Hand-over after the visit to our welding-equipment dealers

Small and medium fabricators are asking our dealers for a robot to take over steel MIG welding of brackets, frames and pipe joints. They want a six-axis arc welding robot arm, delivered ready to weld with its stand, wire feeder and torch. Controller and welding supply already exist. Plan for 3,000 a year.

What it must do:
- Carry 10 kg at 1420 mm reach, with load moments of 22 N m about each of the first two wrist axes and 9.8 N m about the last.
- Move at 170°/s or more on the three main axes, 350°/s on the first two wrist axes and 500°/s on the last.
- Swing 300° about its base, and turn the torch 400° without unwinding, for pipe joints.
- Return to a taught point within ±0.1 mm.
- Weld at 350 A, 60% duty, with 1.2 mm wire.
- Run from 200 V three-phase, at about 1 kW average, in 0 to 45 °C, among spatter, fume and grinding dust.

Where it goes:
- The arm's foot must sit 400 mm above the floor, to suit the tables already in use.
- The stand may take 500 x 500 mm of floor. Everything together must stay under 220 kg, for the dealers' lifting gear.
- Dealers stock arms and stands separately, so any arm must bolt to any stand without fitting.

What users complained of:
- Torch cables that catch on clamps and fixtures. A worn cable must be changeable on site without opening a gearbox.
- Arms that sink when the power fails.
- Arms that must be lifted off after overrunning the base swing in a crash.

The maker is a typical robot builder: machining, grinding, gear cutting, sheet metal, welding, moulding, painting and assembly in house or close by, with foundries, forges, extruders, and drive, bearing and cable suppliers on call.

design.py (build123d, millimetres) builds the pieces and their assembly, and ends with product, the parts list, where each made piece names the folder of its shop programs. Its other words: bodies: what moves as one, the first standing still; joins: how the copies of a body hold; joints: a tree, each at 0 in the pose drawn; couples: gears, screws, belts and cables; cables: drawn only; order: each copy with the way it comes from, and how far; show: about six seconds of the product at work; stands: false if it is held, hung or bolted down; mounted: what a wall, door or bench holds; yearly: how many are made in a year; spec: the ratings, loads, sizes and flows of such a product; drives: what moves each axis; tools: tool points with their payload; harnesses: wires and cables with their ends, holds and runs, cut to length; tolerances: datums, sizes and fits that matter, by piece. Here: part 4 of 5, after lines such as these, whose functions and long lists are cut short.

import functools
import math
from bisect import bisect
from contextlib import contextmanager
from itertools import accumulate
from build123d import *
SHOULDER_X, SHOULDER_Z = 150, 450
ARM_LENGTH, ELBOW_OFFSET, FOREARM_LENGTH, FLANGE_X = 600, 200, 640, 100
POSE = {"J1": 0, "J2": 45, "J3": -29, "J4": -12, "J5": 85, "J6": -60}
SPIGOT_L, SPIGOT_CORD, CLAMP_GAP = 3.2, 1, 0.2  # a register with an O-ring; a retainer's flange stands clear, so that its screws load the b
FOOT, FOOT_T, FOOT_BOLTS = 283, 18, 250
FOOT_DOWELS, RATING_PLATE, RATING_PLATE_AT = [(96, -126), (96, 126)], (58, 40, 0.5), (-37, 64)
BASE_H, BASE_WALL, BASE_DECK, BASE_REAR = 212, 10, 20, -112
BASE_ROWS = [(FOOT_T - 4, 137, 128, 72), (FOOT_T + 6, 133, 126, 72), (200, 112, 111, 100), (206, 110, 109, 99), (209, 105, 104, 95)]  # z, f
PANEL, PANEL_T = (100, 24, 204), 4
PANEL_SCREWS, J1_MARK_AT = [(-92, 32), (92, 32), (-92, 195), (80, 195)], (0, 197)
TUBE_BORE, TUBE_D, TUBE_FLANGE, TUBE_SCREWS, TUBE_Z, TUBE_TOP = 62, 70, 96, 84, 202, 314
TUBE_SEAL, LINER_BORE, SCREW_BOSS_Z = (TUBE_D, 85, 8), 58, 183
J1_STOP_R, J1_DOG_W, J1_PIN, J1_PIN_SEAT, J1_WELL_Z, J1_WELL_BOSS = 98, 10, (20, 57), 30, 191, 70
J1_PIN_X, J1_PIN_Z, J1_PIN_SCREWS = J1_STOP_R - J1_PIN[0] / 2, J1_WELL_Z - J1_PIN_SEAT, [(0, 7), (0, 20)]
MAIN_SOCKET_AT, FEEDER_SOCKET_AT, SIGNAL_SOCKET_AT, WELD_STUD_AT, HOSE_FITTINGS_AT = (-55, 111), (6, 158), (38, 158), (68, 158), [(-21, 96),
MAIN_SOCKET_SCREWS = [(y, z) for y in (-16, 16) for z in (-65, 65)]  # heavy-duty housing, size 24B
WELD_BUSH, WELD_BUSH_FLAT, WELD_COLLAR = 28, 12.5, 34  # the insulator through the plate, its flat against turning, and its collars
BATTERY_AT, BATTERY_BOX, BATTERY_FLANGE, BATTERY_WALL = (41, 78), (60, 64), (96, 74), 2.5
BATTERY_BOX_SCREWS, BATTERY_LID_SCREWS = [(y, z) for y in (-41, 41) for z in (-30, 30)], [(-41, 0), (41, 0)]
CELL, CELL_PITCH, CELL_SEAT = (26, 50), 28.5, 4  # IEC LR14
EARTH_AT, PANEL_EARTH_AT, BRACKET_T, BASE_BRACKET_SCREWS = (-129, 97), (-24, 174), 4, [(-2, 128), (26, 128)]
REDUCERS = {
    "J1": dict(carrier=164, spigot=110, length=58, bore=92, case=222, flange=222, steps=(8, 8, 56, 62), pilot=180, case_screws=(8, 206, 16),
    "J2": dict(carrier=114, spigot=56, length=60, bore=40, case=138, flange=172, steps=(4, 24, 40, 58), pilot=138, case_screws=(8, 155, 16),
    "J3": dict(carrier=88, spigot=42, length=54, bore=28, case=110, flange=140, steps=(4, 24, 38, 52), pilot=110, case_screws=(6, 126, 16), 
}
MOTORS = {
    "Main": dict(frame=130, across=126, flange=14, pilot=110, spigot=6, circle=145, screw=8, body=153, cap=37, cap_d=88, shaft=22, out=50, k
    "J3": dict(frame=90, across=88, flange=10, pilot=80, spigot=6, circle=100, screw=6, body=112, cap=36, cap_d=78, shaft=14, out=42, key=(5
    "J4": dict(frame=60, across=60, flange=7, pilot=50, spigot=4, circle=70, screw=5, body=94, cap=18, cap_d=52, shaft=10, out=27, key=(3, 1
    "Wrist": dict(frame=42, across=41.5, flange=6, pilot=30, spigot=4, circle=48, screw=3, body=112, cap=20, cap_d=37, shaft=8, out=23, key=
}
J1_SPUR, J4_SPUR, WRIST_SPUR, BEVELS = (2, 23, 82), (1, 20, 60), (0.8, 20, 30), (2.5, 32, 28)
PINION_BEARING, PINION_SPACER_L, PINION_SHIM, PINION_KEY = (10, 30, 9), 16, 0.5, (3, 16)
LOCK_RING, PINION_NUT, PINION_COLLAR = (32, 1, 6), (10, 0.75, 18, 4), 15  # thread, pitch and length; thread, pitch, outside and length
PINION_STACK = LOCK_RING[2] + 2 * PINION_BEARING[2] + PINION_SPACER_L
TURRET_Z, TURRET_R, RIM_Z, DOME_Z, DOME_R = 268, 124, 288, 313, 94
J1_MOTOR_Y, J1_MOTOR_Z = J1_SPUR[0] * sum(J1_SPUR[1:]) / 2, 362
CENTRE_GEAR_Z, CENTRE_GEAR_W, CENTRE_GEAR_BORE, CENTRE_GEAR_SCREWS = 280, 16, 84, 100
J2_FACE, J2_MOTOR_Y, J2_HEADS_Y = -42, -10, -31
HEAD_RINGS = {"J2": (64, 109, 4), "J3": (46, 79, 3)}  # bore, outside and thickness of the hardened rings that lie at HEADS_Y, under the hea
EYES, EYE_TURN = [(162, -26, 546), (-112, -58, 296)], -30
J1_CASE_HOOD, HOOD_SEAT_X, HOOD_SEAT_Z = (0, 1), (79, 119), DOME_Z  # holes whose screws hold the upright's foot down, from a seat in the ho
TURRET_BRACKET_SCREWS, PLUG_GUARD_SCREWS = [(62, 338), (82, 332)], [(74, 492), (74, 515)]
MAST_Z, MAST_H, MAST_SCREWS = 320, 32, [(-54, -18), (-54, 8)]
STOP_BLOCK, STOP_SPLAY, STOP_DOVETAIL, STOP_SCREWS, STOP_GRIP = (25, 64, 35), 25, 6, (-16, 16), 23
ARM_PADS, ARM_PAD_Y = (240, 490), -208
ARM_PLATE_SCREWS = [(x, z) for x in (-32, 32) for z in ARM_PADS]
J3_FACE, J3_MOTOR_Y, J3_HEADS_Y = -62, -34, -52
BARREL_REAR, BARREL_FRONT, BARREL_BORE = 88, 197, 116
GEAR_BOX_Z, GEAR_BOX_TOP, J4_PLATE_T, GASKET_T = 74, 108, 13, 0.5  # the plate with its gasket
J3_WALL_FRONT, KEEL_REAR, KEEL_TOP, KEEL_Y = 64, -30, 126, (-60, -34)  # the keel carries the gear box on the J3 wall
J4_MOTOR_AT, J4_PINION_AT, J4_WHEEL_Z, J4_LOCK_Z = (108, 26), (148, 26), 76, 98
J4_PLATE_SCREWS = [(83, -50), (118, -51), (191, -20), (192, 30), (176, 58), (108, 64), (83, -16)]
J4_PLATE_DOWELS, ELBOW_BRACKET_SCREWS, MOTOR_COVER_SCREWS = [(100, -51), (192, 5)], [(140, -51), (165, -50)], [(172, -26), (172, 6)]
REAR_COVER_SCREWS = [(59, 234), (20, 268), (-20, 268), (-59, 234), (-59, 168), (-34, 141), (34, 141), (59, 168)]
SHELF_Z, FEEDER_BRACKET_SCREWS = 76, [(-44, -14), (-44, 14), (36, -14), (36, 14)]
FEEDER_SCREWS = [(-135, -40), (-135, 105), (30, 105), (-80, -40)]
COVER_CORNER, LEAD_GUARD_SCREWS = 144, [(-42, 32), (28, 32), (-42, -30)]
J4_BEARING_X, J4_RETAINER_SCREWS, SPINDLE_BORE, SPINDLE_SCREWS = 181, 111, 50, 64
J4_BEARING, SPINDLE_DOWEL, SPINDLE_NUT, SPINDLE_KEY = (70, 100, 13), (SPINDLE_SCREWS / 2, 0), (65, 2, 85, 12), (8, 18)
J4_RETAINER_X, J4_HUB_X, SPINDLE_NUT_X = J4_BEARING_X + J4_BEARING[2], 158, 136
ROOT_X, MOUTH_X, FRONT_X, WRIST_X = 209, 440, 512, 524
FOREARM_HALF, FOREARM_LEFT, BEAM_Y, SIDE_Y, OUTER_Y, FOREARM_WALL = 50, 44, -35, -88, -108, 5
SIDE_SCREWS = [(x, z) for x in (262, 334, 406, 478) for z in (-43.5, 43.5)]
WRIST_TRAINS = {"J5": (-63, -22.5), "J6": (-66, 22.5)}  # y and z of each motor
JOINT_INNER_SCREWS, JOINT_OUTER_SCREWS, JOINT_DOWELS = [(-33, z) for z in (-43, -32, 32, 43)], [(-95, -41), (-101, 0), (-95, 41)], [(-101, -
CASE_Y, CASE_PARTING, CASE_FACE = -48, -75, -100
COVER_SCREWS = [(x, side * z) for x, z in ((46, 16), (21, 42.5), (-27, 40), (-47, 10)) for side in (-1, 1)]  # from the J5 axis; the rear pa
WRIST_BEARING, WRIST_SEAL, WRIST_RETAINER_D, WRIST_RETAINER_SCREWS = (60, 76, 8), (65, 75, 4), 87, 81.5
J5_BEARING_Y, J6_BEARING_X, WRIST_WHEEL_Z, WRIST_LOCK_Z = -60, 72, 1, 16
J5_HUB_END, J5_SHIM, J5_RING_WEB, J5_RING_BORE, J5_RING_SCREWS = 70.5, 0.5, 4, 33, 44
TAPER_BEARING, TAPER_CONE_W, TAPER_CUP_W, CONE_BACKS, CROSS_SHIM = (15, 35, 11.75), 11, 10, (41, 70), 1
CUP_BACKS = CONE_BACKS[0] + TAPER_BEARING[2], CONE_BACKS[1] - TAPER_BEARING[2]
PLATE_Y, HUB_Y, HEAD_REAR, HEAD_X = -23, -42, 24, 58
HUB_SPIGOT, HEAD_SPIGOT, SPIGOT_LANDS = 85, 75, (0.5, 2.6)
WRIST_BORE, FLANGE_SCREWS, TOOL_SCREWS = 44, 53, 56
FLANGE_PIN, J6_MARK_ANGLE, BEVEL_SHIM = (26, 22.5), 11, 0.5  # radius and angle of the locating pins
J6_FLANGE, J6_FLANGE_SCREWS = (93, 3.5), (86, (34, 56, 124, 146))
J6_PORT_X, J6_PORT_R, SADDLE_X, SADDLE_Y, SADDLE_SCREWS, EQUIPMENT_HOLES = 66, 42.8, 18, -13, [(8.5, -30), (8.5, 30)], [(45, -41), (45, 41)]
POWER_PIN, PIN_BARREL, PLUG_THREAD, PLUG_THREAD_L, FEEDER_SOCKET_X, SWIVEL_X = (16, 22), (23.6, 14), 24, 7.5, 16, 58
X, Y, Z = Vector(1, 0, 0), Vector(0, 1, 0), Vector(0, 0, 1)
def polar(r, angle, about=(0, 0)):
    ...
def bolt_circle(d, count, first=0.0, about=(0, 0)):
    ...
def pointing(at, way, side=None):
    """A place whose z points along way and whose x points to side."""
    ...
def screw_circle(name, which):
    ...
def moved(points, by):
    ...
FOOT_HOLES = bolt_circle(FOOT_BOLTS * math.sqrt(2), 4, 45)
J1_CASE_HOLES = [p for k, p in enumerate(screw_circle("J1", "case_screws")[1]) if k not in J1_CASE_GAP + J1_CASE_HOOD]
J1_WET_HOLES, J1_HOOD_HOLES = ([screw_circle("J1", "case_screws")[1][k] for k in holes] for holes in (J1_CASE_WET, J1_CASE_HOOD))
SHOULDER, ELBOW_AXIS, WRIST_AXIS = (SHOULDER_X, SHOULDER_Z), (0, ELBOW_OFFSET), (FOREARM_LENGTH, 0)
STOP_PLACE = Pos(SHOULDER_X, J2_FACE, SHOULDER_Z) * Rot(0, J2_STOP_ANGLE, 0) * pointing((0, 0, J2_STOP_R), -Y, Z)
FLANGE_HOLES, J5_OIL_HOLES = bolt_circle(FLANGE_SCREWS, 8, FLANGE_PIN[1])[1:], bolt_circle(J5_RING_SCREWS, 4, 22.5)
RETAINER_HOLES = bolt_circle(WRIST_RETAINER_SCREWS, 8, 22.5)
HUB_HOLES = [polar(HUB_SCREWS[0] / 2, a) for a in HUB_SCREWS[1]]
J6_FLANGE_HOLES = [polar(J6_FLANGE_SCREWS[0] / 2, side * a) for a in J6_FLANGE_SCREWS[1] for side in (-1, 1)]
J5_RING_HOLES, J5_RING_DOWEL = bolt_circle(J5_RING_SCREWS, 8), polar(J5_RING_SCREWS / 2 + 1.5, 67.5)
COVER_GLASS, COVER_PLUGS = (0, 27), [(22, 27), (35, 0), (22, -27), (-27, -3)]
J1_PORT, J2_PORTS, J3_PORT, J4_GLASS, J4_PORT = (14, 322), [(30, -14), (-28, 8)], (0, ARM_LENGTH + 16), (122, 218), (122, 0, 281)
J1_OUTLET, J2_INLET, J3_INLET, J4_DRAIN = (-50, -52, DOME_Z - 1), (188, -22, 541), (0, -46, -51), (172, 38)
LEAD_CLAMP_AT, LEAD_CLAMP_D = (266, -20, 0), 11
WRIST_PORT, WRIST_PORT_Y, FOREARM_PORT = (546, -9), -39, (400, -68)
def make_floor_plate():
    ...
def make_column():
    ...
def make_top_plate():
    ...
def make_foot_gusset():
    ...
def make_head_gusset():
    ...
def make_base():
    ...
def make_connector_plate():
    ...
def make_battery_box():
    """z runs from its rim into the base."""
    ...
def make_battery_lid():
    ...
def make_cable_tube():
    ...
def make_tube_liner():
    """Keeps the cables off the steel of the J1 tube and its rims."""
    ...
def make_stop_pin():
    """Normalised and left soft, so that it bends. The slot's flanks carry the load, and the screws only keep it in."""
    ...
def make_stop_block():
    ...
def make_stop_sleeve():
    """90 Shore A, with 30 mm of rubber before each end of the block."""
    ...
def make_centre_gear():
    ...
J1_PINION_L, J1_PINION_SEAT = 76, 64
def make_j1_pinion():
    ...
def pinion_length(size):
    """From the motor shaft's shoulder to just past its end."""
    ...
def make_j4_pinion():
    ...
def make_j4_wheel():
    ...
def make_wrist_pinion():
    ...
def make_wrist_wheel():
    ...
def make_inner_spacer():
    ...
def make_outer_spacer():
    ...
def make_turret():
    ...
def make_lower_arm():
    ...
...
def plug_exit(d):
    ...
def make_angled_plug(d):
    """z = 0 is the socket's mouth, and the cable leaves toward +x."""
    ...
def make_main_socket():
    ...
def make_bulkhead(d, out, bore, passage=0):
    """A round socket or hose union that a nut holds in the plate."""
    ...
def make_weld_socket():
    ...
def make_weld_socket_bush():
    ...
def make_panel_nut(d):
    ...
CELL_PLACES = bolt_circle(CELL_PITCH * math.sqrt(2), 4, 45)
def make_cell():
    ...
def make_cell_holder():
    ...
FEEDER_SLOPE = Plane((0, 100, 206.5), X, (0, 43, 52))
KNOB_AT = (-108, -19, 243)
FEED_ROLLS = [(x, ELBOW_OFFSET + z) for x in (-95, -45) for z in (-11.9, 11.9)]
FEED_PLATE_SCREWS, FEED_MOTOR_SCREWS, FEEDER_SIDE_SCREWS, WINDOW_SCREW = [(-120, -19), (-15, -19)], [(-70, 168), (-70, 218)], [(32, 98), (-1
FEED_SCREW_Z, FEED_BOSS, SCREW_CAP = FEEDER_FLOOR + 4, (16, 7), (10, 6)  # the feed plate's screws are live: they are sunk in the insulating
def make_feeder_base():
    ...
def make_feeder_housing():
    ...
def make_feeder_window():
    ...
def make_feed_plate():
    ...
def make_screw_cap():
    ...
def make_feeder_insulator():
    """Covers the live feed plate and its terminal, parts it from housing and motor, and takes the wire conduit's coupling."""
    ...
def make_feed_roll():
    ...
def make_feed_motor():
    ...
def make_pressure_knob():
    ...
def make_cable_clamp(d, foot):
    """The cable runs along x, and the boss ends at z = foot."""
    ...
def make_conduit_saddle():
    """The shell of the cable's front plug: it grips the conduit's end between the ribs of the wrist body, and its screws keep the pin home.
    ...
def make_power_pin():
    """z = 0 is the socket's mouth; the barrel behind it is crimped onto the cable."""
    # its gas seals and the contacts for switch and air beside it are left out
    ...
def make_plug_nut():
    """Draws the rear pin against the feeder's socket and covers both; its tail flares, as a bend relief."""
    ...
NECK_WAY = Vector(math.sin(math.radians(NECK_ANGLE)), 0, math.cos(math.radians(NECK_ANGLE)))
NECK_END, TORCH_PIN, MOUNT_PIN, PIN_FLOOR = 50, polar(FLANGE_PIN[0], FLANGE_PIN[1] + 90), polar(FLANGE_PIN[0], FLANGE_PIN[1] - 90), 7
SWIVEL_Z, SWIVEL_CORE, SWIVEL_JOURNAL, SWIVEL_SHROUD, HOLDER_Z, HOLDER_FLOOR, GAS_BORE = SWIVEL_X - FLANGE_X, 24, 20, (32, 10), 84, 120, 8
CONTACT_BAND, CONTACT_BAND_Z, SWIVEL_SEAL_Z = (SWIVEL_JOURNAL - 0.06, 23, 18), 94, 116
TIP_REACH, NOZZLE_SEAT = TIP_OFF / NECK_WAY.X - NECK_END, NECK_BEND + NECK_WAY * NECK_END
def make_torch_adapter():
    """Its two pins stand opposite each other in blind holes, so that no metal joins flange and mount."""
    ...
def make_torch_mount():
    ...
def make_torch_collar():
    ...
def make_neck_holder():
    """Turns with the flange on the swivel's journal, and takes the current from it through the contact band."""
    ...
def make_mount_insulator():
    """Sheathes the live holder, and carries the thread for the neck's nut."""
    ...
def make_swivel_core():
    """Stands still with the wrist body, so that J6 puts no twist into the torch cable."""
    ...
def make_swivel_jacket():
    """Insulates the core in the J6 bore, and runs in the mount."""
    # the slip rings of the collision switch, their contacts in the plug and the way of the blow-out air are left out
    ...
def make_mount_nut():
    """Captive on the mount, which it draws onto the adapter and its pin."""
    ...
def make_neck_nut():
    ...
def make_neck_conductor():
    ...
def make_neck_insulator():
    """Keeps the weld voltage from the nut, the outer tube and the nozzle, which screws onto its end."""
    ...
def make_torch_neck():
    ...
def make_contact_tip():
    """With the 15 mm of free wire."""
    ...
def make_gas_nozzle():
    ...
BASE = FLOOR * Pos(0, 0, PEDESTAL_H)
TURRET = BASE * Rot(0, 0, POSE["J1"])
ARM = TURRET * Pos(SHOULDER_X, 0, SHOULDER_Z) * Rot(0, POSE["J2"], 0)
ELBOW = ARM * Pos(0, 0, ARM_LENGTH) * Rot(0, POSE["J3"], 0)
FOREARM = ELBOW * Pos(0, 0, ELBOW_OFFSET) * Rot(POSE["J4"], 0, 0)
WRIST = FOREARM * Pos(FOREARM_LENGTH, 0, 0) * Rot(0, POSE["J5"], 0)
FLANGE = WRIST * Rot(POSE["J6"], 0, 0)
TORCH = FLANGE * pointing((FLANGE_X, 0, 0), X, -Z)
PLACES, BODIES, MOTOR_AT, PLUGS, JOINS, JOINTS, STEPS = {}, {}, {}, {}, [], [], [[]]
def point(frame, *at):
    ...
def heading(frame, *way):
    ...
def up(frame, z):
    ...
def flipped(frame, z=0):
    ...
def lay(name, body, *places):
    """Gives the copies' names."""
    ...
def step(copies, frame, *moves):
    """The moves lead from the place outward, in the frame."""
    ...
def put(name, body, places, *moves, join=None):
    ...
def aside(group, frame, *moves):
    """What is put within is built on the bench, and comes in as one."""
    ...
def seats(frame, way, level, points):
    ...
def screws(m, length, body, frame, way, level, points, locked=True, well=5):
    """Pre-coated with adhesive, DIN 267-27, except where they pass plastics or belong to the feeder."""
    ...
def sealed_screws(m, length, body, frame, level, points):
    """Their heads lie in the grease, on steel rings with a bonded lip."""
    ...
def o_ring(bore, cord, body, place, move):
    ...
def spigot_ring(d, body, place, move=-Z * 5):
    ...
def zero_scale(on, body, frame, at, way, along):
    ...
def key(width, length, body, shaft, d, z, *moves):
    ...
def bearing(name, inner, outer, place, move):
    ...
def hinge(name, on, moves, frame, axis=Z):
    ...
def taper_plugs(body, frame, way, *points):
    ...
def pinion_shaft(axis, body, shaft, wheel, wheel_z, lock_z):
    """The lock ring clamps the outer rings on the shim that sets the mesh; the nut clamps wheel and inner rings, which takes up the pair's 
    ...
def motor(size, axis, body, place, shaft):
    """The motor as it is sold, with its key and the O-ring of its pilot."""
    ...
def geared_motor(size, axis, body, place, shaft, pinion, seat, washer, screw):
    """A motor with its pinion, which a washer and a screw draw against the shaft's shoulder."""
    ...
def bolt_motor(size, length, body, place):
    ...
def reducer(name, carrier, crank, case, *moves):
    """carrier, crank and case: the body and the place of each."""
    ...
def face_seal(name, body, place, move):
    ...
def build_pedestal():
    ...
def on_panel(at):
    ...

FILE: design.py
def build_base():
    (z0, _, y0, _), (z1, _, y1, _), (x, z) = *BASE_ROWS[1:3], RATING_PLATE_AT
    put("Dowel 8x20", "base", seats(BASE, Z, -10, FOOT_DOWELS), Z * 15, join=("Top plate-1", "press"))
    put("Base", "base", BASE, Z * 30)
    put("Rating plate", "base", BASE * pointing((x, y0 + (y1 - y0) * (z - z0) / (z1 - z0), z), Vector(0, z1 - z0, y0 - y1).normalized()), Z * 5, join=("Base-1", "glue"))
    put("Washer M16", "base", seats(BASE, Z, FOOT_T, FOOT_HOLES), Z * BASE_H)
    screws(16, 40, "base", BASE, Z, FOOT_T + 3, FOOT_HOLES)
    tube = up(BASE, TUBE_Z)
    with aside("cable tube", tube, Z * 30):
        put("Cable tube", "base", tube)
        o_ring(TUBE_D - 4, 2, "base", up(tube, -4.7), -Z * 10)
    screws(4, 12, "base", tube, Z, 4, bolt_circle(TUBE_SCREWS, 4))
    put("Tube liner", "base", tube, Z * 130, join=("Cable tube-1", "press"))


def build_connector_plate():
    """The harness is made up on it, and is drawn up through the J1 tube as it comes in."""
    battery = on_panel(BATTERY_AT)
    with aside("connector plate", BASE, -X * 160):
        put("Connector plate", "base", BASE)
        put("Main socket", "base", on_panel(MAIN_SOCKET_AT), Z * 20)
        screws(4, 8, "base", on_panel(MAIN_SOCKET_AT), Z, 4, MAIN_SOCKET_SCREWS)
        for name, d, places in (("Feeder socket", 25, [FEEDER_SOCKET_AT]), ("Signal socket", 16, [SIGNAL_SOCKET_AT]), ("Hose union", 14, HOSE_FITTINGS_AT)):
            put(name, "base", [on_panel(at) for at in places], Z * 20)
            put(f"Panel nut M{d}", "base", [flipped(on_panel(at), -PANEL_T) for at in places], Z * 15)
        weld = on_panel(WELD_STUD_AT)
        step(lay("Weld socket", "base", weld) + lay("Weld socket bush", "base", weld * Rot(0, 0, 180)), weld, Z * 20)
        put("Weld socket collar", "base", flipped(weld, -PANEL_T), Z * 15)
        put("Panel nut M20", "base", flipped(weld, -PANEL_T - 4), Z * 15)
        put("Base bracket", "base", BASE, X * 20)
        screws(4, 8, "base", BASE, -X, BASE_REAR - PANEL_T, BASE_BRACKET_SCREWS)
        put("Battery box", "base", flipped(battery, BATTERY_WALL), -Z * 70)
        screws(4, 8, "base", battery, Z, BATTERY_WALL, BATTERY_BOX_SCREWS, locked=False)
        put("Earth washer", "base", seats(BASE, X, BASE_REAR, [PANEL_EARTH_AT]), Z * 10)
        put("Earth stud", "base", seats(BASE, X, BASE_REAR + 1.5, [PANEL_EARTH_AT]), Z * 12)
    screws(6, 12, "base", BASE, -X, BASE_REAR - PANEL_T, PANEL_SCREWS)
    put("Washer M6", "base", seats(BASE, Z, FOOT_T + 1, [EARTH_AT]), Z * BASE_H)
    put("Earth screw", "base", seats(BASE, Z, FOOT_T + 2.6, [EARTH_AT]), Z * 15)


def fit_cells():
    # the holder's spring contacts, which grip the cells, are left out
    battery = on_panel(BATTERY_AT)
    holder = up(battery, BATTERY_WALL - BATTERY_BOX[1])
    with aside("cells", holder, Z * 80):
        put("Cell holder", "base", holder)
        for x, y in CELL_PLACES:
            put("Cell", "base", holder * Pos(x, y, CELL_SEAT), X * (3 * x), join=("Cell holder-1", "snap"))
    put("Battery lid", "base", up(battery, BATTERY_WALL), Z * 10)
    screws(4, 12, "base", battery, Z, BATTERY_WALL + 4, BATTERY_LID_SCREWS, locked=False)


def build_j1():
    fixed, case = up(BASE, BASE_H), up(TURRET, BASE_H)
    pin = BASE * Pos(J1_PIN_X, 0, J1_PIN_Z)
    face_seal("J1", "base", fixed, Z * 110)
    reducer("J1", ("base", fixed), ("J1 crank", case), ("turret", case), Z * 120)
    screws(10, 60, "base", fixed, Z, REDUCERS["J1"]["length"] - 14, screw_circle("J1", "carrier_screws")[1], well=90)
    put("Centre gear", "J1 crank", up(TURRET, CENTRE_GEAR_Z), Z * 50)
    screws(6, 16, "J1 crank", TURRET, Z, CENTRE_GEAR_Z + 9, bolt_circle(CENTRE_GEAR_SCREWS, 6))
    with aside("turret", TURRET, Z * 100):
        put("Turret", "turret", TURRET)
        put("Shaft seal 70", "turret", flipped(TURRET, 309), -Z * 50, join=("Turret-1", "press"))
        taper_plugs("turret", TURRET, Z, J1_OUTLET)
        put("Grease nipple", "turret", TURRET * Pos(J2_INLET), Z * 12)
        zero_scale("Turret-1", "turret", TURRET, (243, -34, SHOULDER_Z), X, Z)
        put("Eye bolt", "turret", [TURRET * Pos(at) * Rot(0, 0, EYE_TURN) for at in EYES], Z * 25)
    screws(8, 35, "turret", TURRET, Z, RIM_Z - 1.5, [p for p in J1_CASE_HOLES if p not in J1_WET_HOLES])
    sealed_screws(8, 35, "turret", TURRET, RIM_Z - 1.5, J1_WET_HOLES)
    screws(8, 60, "turret", TURRET, Z, HOOD_SEAT_Z, J1_HOOD_HOLES)
    put("Stop pin", "base", pin, X * 40)
    screws(6, 30, "base", pin, X, J1_PIN[0], J1_PIN_SCREWS)
    stop = TURRET * STOP_PLACE
    put("Stop sleeve", "turret", stop, Z * 10)
    put("Stop block", "turret", stop, Z * 40)
    screws(12, 45, "turret", stop, Z, STOP_GRIP, [(0, y) for y in STOP_SCREWS], well=15)
    put("Turret bracket", "turret", TURRET, -Y * 20)
    screws(6, 12, "turret", TURRET, -Y, J2_FACE - BRACKET_T, TURRET_BRACKET_SCREWS)
    place = TURRET * pointing((0, J1_MOTOR_Y, J1_MOTOR_Z), -Z, -Y)
    hinge("J1", "base", "turret", case)
    hinge("J1 crank", "turret", "J1 crank", case)
    geared_motor("Main", "J1", "turret", place, place, "J1 pinion", J1_PINION_SEAT, 3, 40)
    bolt_motor("Main", 30, "turret", place)


def bolt_joint(name, size, body, frame, axis, heads_y, motor_y, sockets, lengths):
    """The carrier's screws go in through the motor's seat, and the motor closes it."""
    m, holes = screw_circle(name, "carrier_screws")
    put(f"{name} head ring", body, seats(frame, Y, heads_y, [axis]), Z * 40)
    screws(m, lengths[0], body, frame, Y, heads_y + HEAD_RINGS[name][2], moved(holes, axis))
    place, shaft = (frame * pointing((axis[0], motor_y, axis[1]), -Y, side) for side in (sockets, X))
    with aside(f"{name} motor", place, -Z * 120):
        motor(size, name, body, place, shaft)
    bolt_motor(size, lengths[1], body, place)


def build_arm():
    shoulder, elbow = TURRET * pointing((SHOULDER_X, J2_FACE, SHOULDER_Z), -Y), ELBOW * pointing((0, J3_FACE, 0), -Y)
    hinge("J2", "turret", "lower arm", shoulder, -Z)
    hinge("J3", "lower arm", "elbow", elbow, -Z)
    with aside("lower arm", ARM, -Y * 60):
        put("Lower arm", "lower arm", ARM)
        for name, body, place, at, length in (("J2", "turret", shoulder, (0, J2_FACE, 0), 30), ("J3", "elbow", elbow, (0, J3_FACE, ARM_LENGTH), 25)):
            case, (m, holes) = ARM * pointing(at, -Y), screw_circle(name, "case_screws")
            reducer(name, (body, place), (f"{name} rotor", place), ("lower arm", case), -Z * 60)
            screws(m, length, "lower arm", case, -Z, REDUCERS[name]["steps"][1], holes)
            face_seal(name, body, place, -Z * 20)
        put("Taper plug", "lower arm", seats(ARM, -Y, -125, J2_PORTS) + seats(ARM, -Y, -140, [J3_PORT]), Z * 12)
    bolt_joint("J2", "Main", "turret", TURRET, SHOULDER, J2_HEADS_Y, J2_MOTOR_Y, -Z, (30, 30))
    put("Taper plug", "turret", seats(TURRET, Y, 157, [J1_PORT]), Z * 20)


def build_elbow():
    # the shims are picked to set the mesh, and are drawn at one size
    barrel, spindle = ELBOW * pointing((0, *ELBOW_AXIS), X), FOREARM * pointing((0, 0, 0), X)
    shaft, under = ELBOW * pointing((*J4_PINION_AT, 0), Z, -X) * Rot(0, 0, 180 / J4_SPUR[2]), GEAR_BOX_Z - J4_PLATE_T
    hinge("J4", "elbow", "forearm", up(spindle, J4_BEARING_X))
    hinge("J4 pinion shaft", "elbow", "J4 pinion shaft", up(shaft, J4_LOCK_Z + PINION_STACK / 2))
    with aside("elbow", ELBOW, Y * 40):
        housing = put("Elbow housing", "elbow", ELBOW)
        with aside("J4 spindle", spindle, Z * 130):
            put("J4 spindle", "forearm", spindle)
            bearing("J4 bearing", "forearm", "elbow", up(spindle, J4_BEARING_X), -Z * 120)
            put("Shim 70", "forearm", up(spindle, J4_BEARING_X - 1), -Z * 110)
            for turn in (0, 180):
                key(*SPINDLE_KEY, "forearm", spindle * Rot(0, 0, turn), J4_BEARING[0], J4_BEARING_X - 11)
            put("Dowel 5x12", "forearm", seats(spindle, Z, ROOT_X - 4, [SPINDLE_DOWEL]), Z * 10, join=("J4 spindle-1", "press"))
        clamp = up(barrel, J4_RETAINER_X)
        with aside("J4 retainer", barrel, Z * 30):
            put("J4 retainer", "elbow", clamp)
            put("Shaft seal 80", "elbow", flipped(clamp, J4_RETAINER_L - 2), Z * 12, join=("J4 retainer-1", "press"))
            spigot_ring(J4_BEARING[1], "elbow", clamp)
        put("Painted screw", "elbow", seats(clamp, Z, J4_RETAINER_L - 4, bolt_circle(J4_RETAINER_SCREWS, 10)), Z * 25)  # set in thread locker
        put("J4 hypoid ring", "forearm", spindle, -Z * 110)
        put("J4 sleeve", "forearm", up(spindle, SPINDLE_NUT_X), -Z * 90)
        put("Lock nut M65", "forearm", flipped(spindle, SPINDLE_NUT_X), Z * 70)
        pinion_shaft("J4", "elbow", shaft, "J4 wheel", J4_WHEEL_Z, J4_LOCK_Z)
        put("Dowel 5x12", "elbow", seats(ELBOW, -Z, GEAR_BOX_Z + 7, J4_PLATE_DOWELS), Z * 10, join=(housing, "press"))
        put("J4 gasket", "elbow", up(ELBOW, GEAR_BOX_Z - GASKET_T), -Z * 20)
        put("J4 motor plate", "elbow", ELBOW, -Z * 20)
        screws(5, 25, "elbow", ELBOW, -Z, under, J4_PLATE_SCREWS)
        place, rotor = (ELBOW * pointing((*J4_MOTOR_AT, under), Z, side) for side in (-Y, X))
        geared_motor("J4", "J4", "elbow", place, rotor, "J4 pinion", pinion_length("J4"), 1.5, 10)
        bolt_motor("J4", 14, "elbow", place)
        o_ring(BARREL_BORE + 1, 2, "elbow", up(barrel, BARREL_REAR + 0.75), -Z * 20)
        with aside("J4 rear cover", ELBOW, -X * 25):
            put("J4 rear cover", "elbow", ELBOW)
            put("Shaft seal 60", "elbow", up(barrel, BARREL_REAR - 3), Z * 12, join=("J4 rear cover-1", "press"))
        screws(5, 16, "elbow", ELBOW, -X, BARREL_REAR - 6, REAR_COVER_SCREWS)
        put("Sight glass", "elbow", seats(ELBOW, Y, 71, [J4_GLASS]), Z * 12)
        taper_plugs("elbow", ELBOW, Z, J4_PORT)
        taper_plugs("elbow", ELBOW, -Z, (*J4_DRAIN, under))
        put("Grease nipple", "elbow", ELBOW * pointing(J3_INLET, -Z), Z * 12)
        zero_scale(housing, "elbow", ELBOW, (J3_WALL_FRONT, J3_FACE + 3.5, 0), X, Z)
    bolt_joint("J3", "J3", "elbow", ELBOW, (0, 0), J3_HEADS_Y, J3_MOTOR_Y, -X, (25, 20))


def sealed_retainer(group, body, place):
    with aside(group, place, Z * 20):
        retainer_copy = put("Wrist retainer", body, place)
        put("Shaft seal 65", body, flipped(place, WRIST_RETAINER_L), -Z * 8, join=(retainer_copy, "press"))
        spigot_ring(WRIST_BEARING[1], body, place)
    screws(3, 12, body, place, Z, WRIST_RETAINER_L, RETAINER_HOLES)


J5_HUB = WRIST * pointing((0, 0, 0), -Y)


def build_forearm():
    put("Forearm", "forearm", FOREARM, X * 20)
    zero_scale("Forearm-1", "forearm", FOREARM, (ROOT_X + 10, 0, FOREARM_HALF), Z, Y)
    screws(6, 20, "forearm", FOREARM, X, ROOT_X + 15, bolt_circle(SPINDLE_SCREWS, 8, 22.5), well=300)
    put("Spindle liner", "forearm", FOREARM * pointing((0, 0, 0), X), -Z * 170, join=("J4 spindle-1", "press"))
    hinge("J5", "forearm", "wrist", up(J5_HUB, -J5_BEARING_Y), -Z)
    with aside("wrist gear case", FOREARM, X * 180):
        put("Wrist housing", "forearm", FOREARM)
        zero_scale("Wrist housing-1", "forearm", FOREARM, (FOREARM_LENGTH + 53, -66.5, 0), (17, 0.6, 0), Z)
        bearing("Wrist bearing", "wrist", "forearm", up(J5_HUB, -J5_BEARING_Y), -Z * 30)
        sealed_retainer("J5 retainer", "forearm", FOREARM * pointing((FOREARM_LENGTH, J5_BEARING_Y, 0), Y))
        with aside("J5 hub", J5_HUB, -Z * 30):
            put("J5 hub", "wrist", J5_HUB)
            spigot_ring(HUB_SPIGOT, "wrist", up(J5_HUB, -HUB_Y - SPIGOT_L))
            bearing("Bearing 30202", "cross shaft", "wrist", flipped(J5_HUB, CUP_BACKS[0]), Z * 18)
            put("Bearing spacer", "cross shaft", up(J5_HUB, CONE_BACKS[0] + TAPER_CONE_W), Z * 25)
            put("Shim 15", "cross shaft", up(J5_HUB, CONE_BACKS[0] + TAPER_CONE_W + SPACER_L), Z * 20)
            bearing("Bearing 30202", "cross shaft", "wrist", up(J5_HUB, CUP_BACKS[1]), Z * 18)
            put("Dowel 5x12", "wrist", seats(J5_HUB, Z, J5_HUB_END - 7, [J5_RING_DOWEL]), Z * 10, join=("J5 hub-1", "press"))
        put("Shim 60", "wrist", up(J5_HUB, WRIST_BEARING[2] - J5_BEARING_Y), Z * 45)
        put("J5 shim", "wrist", up(J5_HUB, J5_HUB_END), Z * 45)
        put("J5 hypoid ring", "wrist", J5_HUB, Z * 45)
        screws(4, 12, "wrist", J5_HUB, Z, J5_HUB_END + J5_SHIM + J5_RING_WEB, J5_RING_HOLES)
        for train in WRIST_TRAINS:
            body, shaft = f"{train} pinion shaft", FOREARM * pointing((WRIST_X, *pinion_axis(train)), X) * Rot(0, 0, 180 / WRIST_SPUR[2])
            hinge(body, "forearm", body, up(shaft, WRIST_LOCK_Z + PINION_STACK / 2))
            pinion_shaft(train, "forearm", shaft, "Wrist wheel", WRIST_WHEEL_Z, WRIST_LOCK_Z)
        plate = put("Wrist motor plate", "forearm", FOREARM, -X * 15, join=("Wrist housing-1", "glue"))  # anaerobic flange sealant, as this joint carries the wrist metal to metal
        put("Dowel 4x24", "forearm", seats(FOREARM, -X, WRIST_X + 5, JOINT_DOWELS), Z * 20, join=(plate, "press"))
        for train, at in WRIST_TRAINS.items():
            place, rotor = (FOREARM * pointing((FRONT_X, *at), X, side) for side in (Y, -Y))
            geared_motor("Wrist", train, "forearm", place, rotor, "Wrist pinion", pinion_length("Wrist"), 0.8, 8)
            bolt_motor("Wrist", 12, "forearm", place)
    screws(5, 30, "forearm", FOREARM, X, WRIST_X + 10, JOINT_INNER_SCREWS)
    screws(5, 35, "forearm", FOREARM, -X, FRONT_X - 14, JOINT_OUTER_SCREWS)
    put("Taper plug", "forearm", seats(FOREARM, Y, WRIST_PORT_Y + 1, [WRIST_PORT]), Z * 12)


def build_wrist():
    _, teeth, mate = BEVELS
    shaft, head, flange = J5_HUB * Rot(0, 0, (180 - POSE["J6"] * mate) / teeth), WRIST * pointing((0, 0, 0), X), FLANGE * pointing((0, 0, 0), X)
    face = J6_BEARING_X + WRIST_BEARING[2]
    hinge("J6", "wrist", "flange", up(head, J6_BEARING_X))
    hinge("cross shaft", "wrist", "cross shaft", up(shaft, -HUB_Y))
    put("Shim 15", "cross shaft", up(shaft, CONE_BACKS[0] - CROSS_SHIM), -Z * 10)
    put("J6 drive bevel", "cross shaft", shaft, -Z * 60)
    put("Shim 15", "cross shaft", up(shaft, CONE_BACKS[1]), Z * 40)
    put("J6 hypoid ring", "cross shaft", shaft, Z * 40)
    put("End washer M5", "cross shaft", up(shaft, CROSS_SHAFT_END + 0.5), Z * 20)
    screws(5, 10, "cross shaft", shaft, Z, CROSS_SHAFT_END + 2.5, [(0, 0)])
    with aside("wrist body", WRIST, Y * 30):
        put("Wrist body", "wrist", WRIST)
        put("Shaft seal 48", "wrist", up(head, HEAD_REAR + 4), Z * 35, join=("Wrist body-1", "press"))
        with aside("J6 ring bevel", flange, Z * 35):
            put("J6 ring bevel", "flange", flange)
            put("Dowel 4x12", "flange", seats(flange, Z, face - 3, [polar(*FLANGE_PIN)]), Z * 10, join=("J6 ring bevel-1", "press"))
            put("Shim 60", "flange", up(flange, J6_BEARING_X - BEVEL_SHIM), Z * 20)
            spigot_ring(WRIST_BEARING[0], "flange", up(flange, face), Z * 10)
        with aside("J6 housing", head, Z * 40):
            put("J6 housing", "wrist", head)
            spigot_ring(HEAD_SPIGOT, "wrist", up(head, HEAD_X - SPIGOT_L))
            for side in (-1, 1):
                port = head * pointing((0, side * J6_PORT_R, J6_PORT_X), Y * side)
                put("Sealing ring M8", "wrist", port, Z * 12)
                put("Oil plug", "wrist", up(port, 1), Z * 12)
        screws(3, 10, "wrist", head, Z, HEAD_X + J6_FLANGE[1], J6_FLANGE_HOLES, well=25)
        bearing("Wrist bearing", "flange", "wrist", up(head, J6_BEARING_X), Z * 20)
        sealed_retainer("J6 retainer", "wrist", up(head, face))
        put("Tool flange", "flange", flange, Z * 20)
        screws(3, 20, "flange", flange, Z, FLANGE_X - 3.5, FLANGE_HOLES)
    screws(4, 20, "wrist", WRIST, Y, PLATE_Y - 3.5, HUB_HOLES)
    cover = FOREARM * pointing((FOREARM_LENGTH, CASE_FACE - GASKET_T, 0), -Y)
    put("Wrist gasket", "forearm", up(cover, -GASKET_T), Z * 15)
    put("Wrist cover", "forearm", cover, Z * 15)
    screws(4, 10, "forearm", cover, Z, 4, COVER_SCREWS)
    put("Taper plug", "forearm", seats(cover, Z, WRIST_COVER_T + 1, COVER_PLUGS), Z * 12)
    put("Sight glass", "forearm", seats(cover, Z, COVER_SEAT, [COVER_GLASS]), Z * 12)


def build_feeder():
    put("Feeder bracket", "elbow", ELBOW, Z * 55)
    screws(6, 16, "elbow", ELBOW, Z, SHELF_Z + 4, FEEDER_BRACKET_SCREWS)
    slope = ELBOW * FEEDER_SLOPE.location
    with aside("feeder", ELBOW, Z * 50):
        put("Feeder base", "elbow", ELBOW)
        step(lay("Feed plate", "elbow", ELBOW) + lay("Feeder insulator", "elbow", ELBOW), ELBOW, Z * 30)
        screws(5, 16, "elbow", ELBOW, -Z, FEED_SCREW_Z, FEED_PLATE_SCREWS, locked=False)
        put("Insulating cap", "elbow", seats(ELBOW, Z, SHELF_Z + BRACKET_T + 0.5, FEED_PLATE_SCREWS), -Z * 10, join=("Feeder base-1", "press"))
        put("Feed motor", "elbow", ELBOW, -Y * 30)
        screws(5, 35, "elbow", ELBOW, Y, -4, FEED_MOTOR_SCREWS, locked=False)
        put("Feed roll", "elbow", seats(ELBOW, Y, -8, FEED_ROLLS), Z * 30)
        screws(5, 25, "elbow", ELBOW, Y, 6, FEED_ROLLS, locked=False)
        put("Pressure knob", "elbow", ELBOW * Pos(KNOB_AT), Z * 20)
        with aside("feeder housing", ELBOW, Y * 140):
            put("Feeder housing", "elbow", ELBOW)
            put("Feeder window", "elbow", slope, -Z * 20)
            screws(4, 8, "elbow", slope, Z, 0, WINDOW_SCREW, locked=False)
        screws(5, 10, "elbow", ELBOW, Y, 126, FEEDER_SIDE_SCREWS, locked=False)
    screws(6, 12, "elbow", ELBOW, -Z, SHELF_Z, FEEDER_SCREWS)


def build_torch():
    with aside("torch adapter", TORCH, Z * 15):
        put("Torch adapter", "flange", TORCH)
        put("Dowel 4x12", "flange", seats(TORCH, -Z, PIN_FLOOR, [TORCH_PIN]), Z * 20, join=("Torch adapter-1", "press"))
        put("Dowel 4x12", "flange", seats(TORCH, Z, PIN_FLOOR, [MOUNT_PIN]), Z * 20, join=("Torch adapter-1", "press"))
    screws(4, 16, "flange", TORCH, Z, 9, bolt_circle(TOOL_SCREWS, 8))
    swivel = WRIST * pointing((FLANGE_X, 0, 0), X)
    turning = (("Torch mount", 0), ("Mount nut", 0), ("Torch clamp ring", 29), ("Torch collar", 0), ("Mount insulator", 0), ("Neck holder", 0), ("Contact band", CONTACT_BAND_Z), ("Swivel seal", SWIVEL_SEAL_Z))
    step([copy for name, z in turning for copy in lay(name, "flange", up(TORCH, z))] + lay("Swivel core", "wrist", swivel) + lay("Swivel jacket", "wrist", swivel), TORCH, Z * 80)
    step([copy for name in ("Torch neck", "Neck insulator", "Neck conductor", "Neck nut") for copy in lay(name, "flange", TORCH)], TORCH, Z * 35)
    end = TORCH * pointing(NOZZLE_SEAT, NECK_WAY, Y)
    put("Contact tip", "flange", end, Z * 15)
    put("Gas nozzle", "flange", end, Z * 90)


def plug_torch_cable():
    """The cable comes made up. Its rear plug is passed back through the forearm and the J4 bore; its front plug is pushed into the J6 bore from behind."""
    rear = ELBOW * pointing((FEEDER_SOCKET_X, *ELBOW_AXIS), X)
    step(lay("Power pin", "elbow", rear) + lay("Plug nut", "elbow", rear), ELBOW, X * 24, Y * 6.5, X * MOUTH_X, Y * 80)
    step(lay("Power pin", "wrist", WRIST * pointing((SWIVEL_X, 0, 0), -X)) + lay("Conduit saddle", "wrist", WRIST), WRIST, -X * 62, Y * 80)
    screws(4, 16, "wrist", WRIST, Y, SADDLE_Y + 8, SADDLE_SCREWS)


def close_covers():
    put("Plug guard", "turret", TURRET, Y * 4, -X * 160)
    screws(6, 12, "turret", TURRET, Y, J2_MOTOR_Y + BRACKET_T, PLUG_GUARD_SCREWS)
    put("Blanking plug", "forearm", seats(FOREARM, -Z, 1 - FOREARM_HALF, [FOREARM_PORT]), Z * 8)
    put("Side cover", "forearm", FOREARM, -Y * 30)
    screws(4, 12, "forearm", FOREARM, -Y, SIDE_Y - 6, SIDE_SCREWS)
    put("Motor cover", "elbow", ELBOW, -Z * 30)
    tab = GEAR_BOX_Z - J4_PLATE_T - BRACKET_T
    put("Washer M5", "elbow", seats(ELBOW, -Z, tab, MOTOR_COVER_SCREWS), Z * 10)
    screws(5, 12, "elbow", ELBOW, -Z, tab - 1, MOTOR_COVER_SCREWS)
    put("Lead guard", "elbow", ELBOW, X * 4, -Z * 100)
    put("Painted screw M6", "elbow", seats(ELBOW, X, COVER_FRONT + BRACKET_T, LEAD_GUARD_SCREWS), Z * 15)  # set in thread locker


def dress():
    """Brackets, clamps and plugs of the harness."""
    put("Turret mast", "turret", TURRET, Z * 20, -X * 100)
    screws(6, 12, "turret", TURRET, Z, MAST_Z + BRACKET_T, MAST_SCREWS)
    put("Arm plate", "lower arm", ARM, -Y * 10)
    screws(6, 12, "lower arm", ARM, -Y, ARM_PAD_Y - BRACKET_T, ARM_PLATE_SCREWS)
    put("Elbow bracket", "elbow", ELBOW, -Z * 20)
    screws(5, 25, "elbow", ELBOW, -Z, GEAR_BOX_Z - J4_PLATE_T - BRACKET_T, ELBOW_BRACKET_SCREWS)
    step(lay("Lead clamp", "forearm", FOREARM * pointing(LEAD_CLAMP_AT, -Z)), FOREARM, Vector(0, -LEAD_CLAMP_AT[1], 1), X * (MOUTH_X + 20 - LEAD_CLAMP_AT[0]), Y * 80)
    screws(6, 10, "forearm", FOREARM, -Z, 1 - FOREARM_HALF, [LEAD_CLAMP_AT])
    for axis, body, frame, exits in (("J1", "turret", TURRET, (-Z, -X)), ("J2", "turret", TURRET, (-Y, -X)), ("J3", "elbow", ELBOW, ((0, -2, 1), (0, -1, 1)))):
        size, place = MOTOR_AT[axis]
        for kind, d, (mouth, out), toward in zip(("Power", "Encoder"), SOCKET_D[size], motor_sockets(size), exits):
            at = pointing(point(place, mouth), Vector(heading(place, out)), Vector(heading(frame, toward)))
            PLUGS[axis, kind] = put(f"{kind} plug", body, at, Z * 8), at * Pos(plug_exit(d))


for stage in (build_pedestal, build_base, build_j1, build_arm, build_elbow, build_forearm, build_wrist, build_feeder, build_torch, dress, build_connector_plate, plug_torch_cable, close_covers, fit_cells):
    stage()


if __name__ == "__main__":
    assembly = Compound(children=[
        PLACES["Floor plate"][0] * make_floor_plate(),  # Floor plate-1
        PLACES["Column"][0] * make_column(),  # Column-1
        PLACES["Top plate"][0] * make_top_plate(),  # Top plate-1
        *[at * make_foot_gusset() for at in PLACES["Foot gusset"]],  # Foot gusset
        *[at * make_head_gusset() for at in PLACES["Head gusset"]],  # Head gusset
        PLACES["Base"][0] * make_base(),  # Base-1
        PLACES["Connector plate"][0] * make_connector_plate(),  # Connector plate-1
        PLACES["Base bracket"][0] * make_base_bracket(),  # Base bracket-1
        PLACES["Battery box"][0] * make_battery_box(),  # Battery box-1
        PLACES["Battery lid"][0] * make_battery_lid(),  # Battery lid-1
        *[at * make_stop_sleeve() for at in PLACES["Stop sleeve"]],  # Stop sleeve
        PLACES["Wrist gasket"][0] * make_wrist_gasket(),  # Wrist gasket-1
        PLACES["Turret"][0] * make_turret(),  # Turret-1
        PLACES["Lower arm"][0] * make_lower_arm(),  # Lower arm-1
        PLACES["Elbow housing"][0] * make_elbow_housing(),  # Elbow housing-1
        PLACES["J4 motor plate"][0] * make_j4_motor_plate(),  # J4 motor plate-1
        PLACES["J4 rear cover"][0] * make_j4_rear_cover(),  # J4 rear cover-1
        PLACES["Forearm"][0] * make_forearm(),  # Forearm-1
        PLACES["Side cover"][0] * make_side_cover(),  # Side cover-1
        PLACES["Wrist motor plate"][0] * make_wrist_motor_plate(),  # Wrist motor plate-1
        PLACES["Wrist housing"][0] * make_wrist_housing(),  # Wrist housing-1
        PLACES["Wrist cover"][0] * make_wrist_cover(),  # Wrist cover-1
        PLACES["Wrist body"][0] * make_wrist_body(),  # Wrist body-1
        PLACES["Cable tube"][0] * make_cable_tube(),  # Cable tube-1
        PLACES["J4 spindle"][0] * make_j4_spindle(),  # J4 spindle-1
        *[at * make_wrist_retainer() for at in PLACES["Wrist retainer"]],  # Wrist retainer
        PLACES["J6 housing"][0] * make_j6_housing(),  # J6 housing-1
        PLACES["Tool flange"][0] * make_tool_flange(),  # Tool flange-1
        PLACES["Bearing spacer"][0] * make_bearing_spacer(),  # Bearing spacer-1
        *[at * make_inner_spacer() for at in PLACES["Inner spacer"]],  # Inner spacer
        *[at * make_outer_spacer() for at in PLACES["Outer spacer"]],  # Outer spacer
        PLACES["J4 sleeve"][0] * make_j4_sleeve(),  # J4 sleeve-1
        PLACES["J4 gasket"][0] * make_j4_gasket(),  # J4 gasket-1
        PLACES["Tube liner"][0] * make_tube_liner(),  # Tube liner-1
        PLACES["Spindle liner"][0] * make_spindle_liner(),  # Spindle liner-1
        PLACES["Stop pin"][0] * make_stop_pin(),  # Stop pin-1
        PLACES["Stop block"][0] * make_stop_block(),  # Stop block-1
        PLACES["J4 retainer"][0] * make_j4_retainer(),  # J4 retainer-1
        PLACES["J5 hub"][0] * make_j5_hub(),  # J5 hub-1
        PLACES["J5 shim"][0] * make_j5_shim(),  # J5 shim-1
        PLACES["Centre gear"][0] * make_centre_gear(),  # Centre gear-1
        PLACES["J1 pinion"][0] * make_j1_pinion(),  # J1 pinion-1
        PLACES["J4 pinion"][0] * make_j4_pinion(),  # J4 pinion-1
        PLACES["J4 wheel"][0] * make_j4_wheel(),  # J4 wheel-1
        *[at * make_wrist_pinion() for at in PLACES["Wrist pinion"]],  # Wrist pinion
        *[at * make_wrist_wheel() for at in PLACES["Wrist wheel"]],  # Wrist wheel
        PLACES["J6 drive bevel"][0] * make_j6_drive_bevel(),  # J6 drive bevel-1

        PLACES["J6 ring bevel"][0] * make_j6_ring_bevel(),  # J6 ring bevel-1
        PLACES["Motor cover"][0] * make_motor_cover(),  # Motor cover-1
        PLACES["Lead guard"][0] * make_lead_guard(),  # Lead guard-1
        PLACES["Turret mast"][0] * make_turret_mast(),  # Turret mast-1
        PLACES["Turret bracket"][0] * make_turret_bracket(),  # Turret bracket-1
        PLACES["Arm plate"][0] * make_arm_plate(),  # Arm plate-1
        PLACES["Elbow bracket"][0] * make_elbow_bracket(),  # Elbow bracket-1
        PLACES["Plug guard"][0] * make_plug_guard(),  # Plug guard-1
        PLACES["Feeder bracket"][0] * make_feeder_bracket(),  # Feeder bracket-1
        PLACES["J1 reducer case"][0] * make_reducer_case("J1"),  # J1 reducer case-1
        PLACES["J1 reducer carrier"][0] * make_reducer_carrier("J1"),  # J1 reducer carrier-1
        PLACES["J1 reducer crank"][0] * make_reducer_crank("J1"),  # J1 reducer crank-1
        *[at * make_main_bearing("J1") for at in PLACES["J1 reducer main bearing"]],  # J1 reducer main bearing
        PLACES["J1 reducer shaft seal"][0] * make_reducer_seal("J1"),  # J1 reducer shaft seal-1
        PLACES["J2 reducer case"][0] * make_reducer_case("J2"),  # J2 reducer case-1
        PLACES["J2 reducer carrier"][0] * make_reducer_carrier("J2"),  # J2 reducer carrier-1
        PLACES["J2 reducer crank"][0] * make_reducer_crank("J2"),  # J2 reducer crank-1
        *[at * make_main_bearing("J2") for at in PLACES["J2 reducer main bearing"]],  # J2 reducer main bearing
        PLACES["J2 reducer shaft seal"][0] * make_reducer_seal("J2"),  # J2 reducer shaft seal-1
        PLACES["J3 reducer case"][0] * make_reducer_case("J3"),  # J3 reducer case-1
        PLACES["J3 reducer carrier"][0] * make_reducer_carrier("J3"),  # J3 reducer carrier-1
        PLACES["J3 reducer crank"][0] * make_reducer_crank("J3"),  # J3 reducer crank-1
        *[at * make_main_bearing("J3") for at in PLACES["J3 reducer main bearing"]],  # J3 reducer main bearing
        PLACES["J3 reducer shaft seal"][0] * make_reducer_seal("J3"),  # J3 reducer shaft seal-1
        PLACES["J2 head ring"][0] * make_head_ring("J2"),  # J2 head ring-1
        PLACES["J3 head ring"][0] * make_head_ring("J3"),  # J3 head ring-1
        *[at * make_motor_housing("Main") for at in PLACES["Main motor housing"]],  # Main motor housing
        *[at * make_motor_stator("Main") for at in PLACES["Main motor stator"]],  # Main motor stator
        *[at * make_motor_rotor("Main") for at in PLACES["Main motor rotor"]],  # Main motor rotor
        *[at * make_motor_brake("Main") for at in PLACES["Main motor brake"]],  # Main motor brake
        *[at * make_motor_bearing("Main") for at in PLACES["Main motor bearing"]],  # Main motor bearing
        *[at * make_encoder_board("Main") for at in PLACES["Main motor encoder board"]],  # Main motor encoder board
        *[at * make_encoder_cap("Main") for at in PLACES["Main motor encoder cap"]],  # Main motor encoder cap
        *[at * make_lip_seal(*MOTORS["Main"]["seal"]) for at in PLACES["Main motor shaft seal"]],  # Main motor shaft seal
        PLACES["J3 motor housing"][0] * make_motor_housing("J3"),  # J3 motor housing-1
        PLACES["J3 motor stator"][0] * make_motor_stator("J3"),  # J3 motor stator-1
        PLACES["J3 motor rotor"][0] * make_motor_rotor("J3"),  # J3 motor rotor-1
        PLACES["J3 motor brake"][0] * make_motor_brake("J3"),  # J3 motor brake-1
        *[at * make_motor_bearing("J3") for at in PLACES["J3 motor bearing"]],  # J3 motor bearing
        PLACES["J3 motor encoder board"][0] * make_encoder_board("J3"),  # J3 motor encoder board-1
        PLACES["J3 motor encoder cap"][0] * make_encoder_cap("J3"),  # J3 motor encoder cap-1
        PLACES["J3 motor shaft seal"][0] * make_lip_seal(*MOTORS["J3"]["seal"]),  # J3 motor shaft seal-1
        PLACES["J4 motor housing"][0] * make_motor_housing("J4"),  # J4 motor housing-1
        PLACES["J4 motor stator"][0] * make_motor_stator("J4"),  # J4 motor stator-1
        PLACES["J4 motor rotor"][0] * make_motor_rotor("J4"),  # J4 motor rotor-1
        PLACES["J4 motor brake"][0] * make_motor_brake("J4"),  # J4 motor brake-1
        *[at * make_motor_bearing("J4") for at in PLACES["J4 motor bearing"]],  # J4 motor bearing
        PLACES["J4 motor encoder board"][0] * make_encoder_board("J4"),  # J4 motor encoder board-1
        PLACES["J4 motor encoder cap"][0] * make_encoder_cap("J4"),  # J4 motor encoder cap-1
        PLACES["J4 motor shaft seal"][0] * make_lip_seal(*MOTORS["J4"]["seal"]),  # J4 motor shaft seal-1
        *[at * make_motor_housing("Wrist") for at in PLACES["Wrist motor housing"]],  # Wrist motor housing
        *[at * make_motor_stator("Wrist") for at in PLACES["Wrist motor stator"]],  # Wrist motor stator
        *[at * make_motor_rotor("Wrist") for at in PLACES["Wrist motor rotor"]],  # Wrist motor rotor
        *[at * make_motor_brake("Wrist") for at in PLACES["Wrist motor brake"]],  # Wrist motor brake
        *[at * make_motor_bearing("Wrist") for at in PLACES["Wrist motor bearing"]],  # Wrist motor bearing
        *[at * make_encoder_board("Wrist") for at in PLACES["Wrist motor encoder board"]],  # Wrist motor encoder board
        *[at * make_encoder_cap("Wrist") for at in PLACES["Wrist motor encoder cap"]],  # Wrist motor encoder cap
        *[at * make_lip_seal(*MOTORS["Wrist"]["seal"]) for at in PLACES["Wrist motor shaft seal"]],  # Wrist motor shaft seal
        PLACES["J4 hypoid ring"][0] * make_j4_hypoid_ring(),  # J4 hypoid ring-1
        PLACES["J4 hypoid pinion"][0] * make_j4_hypoid_pinion(),  # J4 hypoid pinion-1
        PLACES["J5 hypoid ring"][0] * make_j5_hypoid_ring(),  # J5 hypoid ring-1
        PLACES["J6 hypoid ring"][0] * make_j6_hypoid_ring(),  # J6 hypoid ring-1
        PLACES["J5 hypoid pinion"][0] * make_wrist_hypoid_pinion(),  # J5 hypoid pinion-1
        PLACES["J6 hypoid pinion"][0] * make_wrist_hypoid_pinion(),  # J6 hypoid pinion-1
        *[at * make_ball_ring(*PINION_BEARING, False) for at in PLACES["Bearing 7200 inner ring"]],  # Bearing 7200 inner ring
        *[at * make_taper_cone() for at in PLACES["Bearing 30202 inner ring"]],  # Bearing 30202 inner ring
        PLACES["J4 bearing inner ring"][0] * make_roller_ring(*J4_BEARING, False),  # J4 bearing inner ring-1
        *[at * make_roller_ring(*WRIST_BEARING, False) for at in PLACES["Wrist bearing inner ring"]],  # Wrist bearing inner ring
        *[at * make_ball_ring(*PINION_BEARING, True) for at in PLACES["Bearing 7200 outer ring"]],  # Bearing 7200 outer ring
        *[at * make_taper_cup() for at in PLACES["Bearing 30202 outer ring"]],  # Bearing 30202 outer ring
        PLACES["J4 bearing outer ring"][0] * make_roller_ring(*J4_BEARING, True),  # J4 bearing outer ring-1
        *[at * make_roller_ring(*WRIST_BEARING, True) for at in PLACES["Wrist bearing outer ring"]],  # Wrist bearing outer ring
        PLACES["Shaft seal 60"][0] * make_lip_seal(60, 80, 8),  # Shaft seal 60-1
        PLACES["Shaft seal 70"][0] * make_lip_seal(*TUBE_SEAL),  # Shaft seal 70-1
        PLACES["Shaft seal 80"][0] * make_lip_seal(80, 95, 8),  # Shaft seal 80-1
        *[at * make_lip_seal(*WRIST_SEAL) for at in PLACES["Shaft seal 65"]],  # Shaft seal 65
        PLACES["Shaft seal 48"][0] * make_lip_seal(48, 54, 3),  # Shaft seal 48-1
        PLACES["Shim 70"][0] * make_ring(70, 80, 1),  # Shim 70-1
        *[at * make_ring(60, 66, BEVEL_SHIM) for at in PLACES["Shim 60"]],  # Shim 60
        *[at * make_ring(22, 30, PINION_SHIM) for at in PLACES["Shim 22"]],  # Shim 22
        *[at * make_ring(15, 21, CROSS_SHIM) for at in PLACES["Shim 15"]],  # Shim 15
        PLACES["End washer M8"][0] * make_ring(9, 28, 3),  # End washer M8-1
        PLACES["End washer M5"][0] * make_ring(5.5, 18, 2),  # End washer M5-1
        PLACES["End washer M4"][0] * make_ring(4.3, 15, 1.5),  # End washer M4-1
        *[at * make_ring(3.2, 12, 0.8) for at in PLACES["End washer M3"]],  # End washer M3
        *[at * make_ring(17, 30, 3) for at in PLACES["Washer M16"]],  # Washer M16
        *[at * make_ring(5.3, 10, 1) for at in PLACES["Washer M5"]],  # Washer M5
        PLACES["Washer M6"][0] * make_ring(6.4, 12, 1.6),  # Washer M6-1
        PLACES["Earth screw"][0] * make_screw(6, 10),  # Earth screw-1
        *[at * make_ring(8.2, 12, 1) for at in PLACES["Sealing ring M8"]],  # Sealing ring M8
        *[at * make_ring(8.7, 14, 1) for at in PLACES["Bonded seal M8"]],  # Bonded seal M8
        PLACES["Earth washer"][0] * make_ring(4.3, 8, 1.5),  # Earth washer-1
        PLACES["Earth stud"][0] * make_screw(4, 6),  # Earth stud-1
        *[at * make_dowel(5, 12) for at in PLACES["Dowel 5x12"]],  # Dowel 5x12
        *[at * make_dowel(4, 24) for at in PLACES["Dowel 4x24"]],  # Dowel 4x24
        *[at * make_dowel(4, 12) for at in PLACES["Dowel 4x12"]],  # Dowel 4x12
        *[at * make_dowel(8, 20) for at in PLACES["Dowel 8x20"]],  # Dowel 8x20
        PLACES["Lock nut M65"][0] * make_lock_nut(*SPINDLE_NUT),  # Lock nut M65-1
        *[at * make_lock_nut(*PINION_NUT) for at in PLACES["Lock nut M10"]],  # Lock nut M10
        *[at * make_lock_ring() for at in PLACES["Lock ring"]],  # Lock ring
        *[at * make_eye_bolt() for at in PLACES["Eye bolt"]],  # Eye bolt
        *[at * make_grease_nipple() for at in PLACES["Grease nipple"]],  # Grease nipple
        *[at * make_collar_plug(8, 8, 12, 3) for at in PLACES["Oil plug"]],  # Oil plug
        PLACES["Blanking plug"][0] * make_collar_plug(6, 4, 10, 1.5),  # Blanking plug-1
        *[at * make_zero_scale() for at in PLACES["Zero scale"]],  # Zero scale
        PLACES["Rating plate"][0] * make_rating_plate(),  # Rating plate-1
        *[at * make_taper_plug() for at in PLACES["Taper plug"]],  # Taper plug
        *[at * make_sight_glass() for at in PLACES["Sight glass"]],  # Sight glass
        PLACES["Main socket"][0] * make_main_socket(),  # Main socket-1
        PLACES["Feeder socket"][0] * make_bulkhead(25, 18, 20),  # Feeder socket-1
        PLACES["Signal socket"][0] * make_bulkhead(16, 18, 11),  # Signal socket-1
        PLACES["Weld socket"][0] * make_weld_socket(),  # Weld socket-1
        PLACES["Weld socket bush"][0] * make_weld_socket_bush(),  # Weld socket bush-1
        PLACES["Weld socket collar"][0] * make_ring(20, WELD_COLLAR, 4),  # Weld socket collar-1
        *[at * make_bulkhead(14, 16, 6, 4) for at in PLACES["Hose union"]],  # Hose union
        *[at * make_panel_nut(14) for at in PLACES["Panel nut M14"]],  # Panel nut M14
        PLACES["Panel nut M16"][0] * make_panel_nut(16),  # Panel nut M16-1
        PLACES["Panel nut M20"][0] * make_panel_nut(20),  # Panel nut M20-1
        PLACES["Panel nut M25"][0] * make_panel_nut(25),  # Panel nut M25-1
        PLACES["Cell holder"][0] * make_cell_holder(),  # Cell holder-1
        *[at * make_cell() for at in PLACES["Cell"]],  # Cell
        PLACES["Lead clamp"][0] * make_cable_clamp(LEAD_CLAMP_D, FOREARM_HALF - FOREARM_WALL),  # Lead clamp-1
        *[at * make_angled_plug(23) for at in PLACES["Power plug"]],  # Power plug
        *[at * make_angled_plug(12) for at in PLACES["Encoder plug"]],  # Encoder plug
        *[at * make_screw(4, 16) for at in PLACES["Painted screw"]],  # Painted screw
        *[at * make_screw(6, 10) for at in PLACES["Painted screw M6"]],  # Painted screw M6
        PLACES["Conduit saddle"][0] * make_conduit_saddle(),  # Conduit saddle-1
        PLACES["Feeder base"][0] * make_feeder_base(),  # Feeder base-1
        PLACES["Feeder housing"][0] * make_feeder_housing(),  # Feeder housing-1
        PLACES["Feeder window"][0] * make_feeder_window(),  # Feeder window-1
        PLACES["Feed plate"][0] * make_feed_plate(),  # Feed plate-1
        PLACES["Feeder insulator"][0] * make_feeder_insulator(),  # Feeder insulator-1
        *[at * make_screw_cap() for at in PLACES["Insulating cap"]],  # Insulating cap
        PLACES["Feed motor"][0] * make_feed_motor(),  # Feed motor-1
        *[at * make_feed_roll() for at in PLACES["Feed roll"]],  # Feed roll
        PLACES["Pressure knob"][0] * make_pressure_knob(),  # Pressure knob-1
        PLACES["Torch adapter"][0] * make_torch_adapter(),  # Torch adapter-1
        PLACES["Torch mount"][0] * make_torch_mount(),  # Torch mount-1
        PLACES["Mount nut"][0] * make_mount_nut(),  # Mount nut-1
        PLACES["Torch clamp ring"][0] * make_ring(68, 76, 10),  # Torch clamp ring-1
        PLACES["Torch collar"][0] * make_torch_collar(),  # Torch collar-1
        PLACES["Mount insulator"][0] * make_mount_insulator(),  # Mount insulator-1
        PLACES["Neck holder"][0] * make_neck_holder(),  # Neck holder-1
        PLACES["Contact band"][0] * make_ring(*CONTACT_BAND),  # Contact band-1
        PLACES["Swivel seal"][0] * make_o_ring(SWIVEL_JOURNAL - 0.3, 1.5),  # Swivel seal-1
        PLACES["Swivel core"][0] * make_swivel_core(),  # Swivel core-1
        PLACES["Swivel jacket"][0] * make_swivel_jacket(),  # Swivel jacket-1
        *[at * make_power_pin() for at in PLACES["Power pin"]],  # Power pin
        PLACES["Plug nut"][0] * make_plug_nut(),  # Plug nut-1
        PLACES["Torch neck"][0] * make_torch_neck(),  # Torch neck-1
        PLACES["Neck insulator"][0] * make_neck_insulator(),  # Neck insulator-1
        PLACES["Neck conductor"][0] * make_neck_conductor(),  # Neck conductor-1
        PLACES["Neck nut"][0] * make_neck_nut(),  # Neck nut-1
        PLACES["Contact tip"][0] * make_contact_tip(),  # Contact tip-1
        PLACES["Gas nozzle"][0] * make_gas_nozzle(),  # Gas nozzle-1
        *[at * make_key(2, 8) for at in PLACES["Key 2x8"]],  # Key 2x8
        PLACES["Key 3x10"][0] * make_key(3, 10),  # Key 3x10-1
        *[at * make_key(*PINION_KEY) for at in PLACES["Key 3x16"]],  # Key 3x16
        PLACES["Key 5x16"][0] * make_key(5, 16),  # Key 5x16-1
        *[at * make_key(6, 25) for at in PLACES["Key 6x25"]],  # Key 6x25
        *[at * make_key(*SPINDLE_KEY) for at in PLACES["Key 8x18"]],  # Key 8x18
        PLACES["O-ring 58x1"][0] * make_o_ring(58, 1),  # O-ring 58x1-1
        PLACES["O-ring 73x1"][0] * make_o_ring(73, 1),  # O-ring 73x1-1
        *[at * make_o_ring(74, 1) for at in PLACES["O-ring 74x1"]],  # O-ring 74x1
        PLACES["O-ring 83x1"][0] * make_o_ring(83, 1),  # O-ring 83x1-1
        PLACES["O-ring 98x1"][0] * make_o_ring(98, 1),  # O-ring 98x1-1
        *[at * make_o_ring(27, 1.5) for at in PLACES["O-ring 27x1.5"]],  # O-ring 27x1.5
        PLACES["O-ring 47x1.5"][0] * make_o_ring(47, 1.5),  # O-ring 47x1.5-1
        PLACES["O-ring 66x2"][0] * make_o_ring(66, 2),  # O-ring 66x2-1
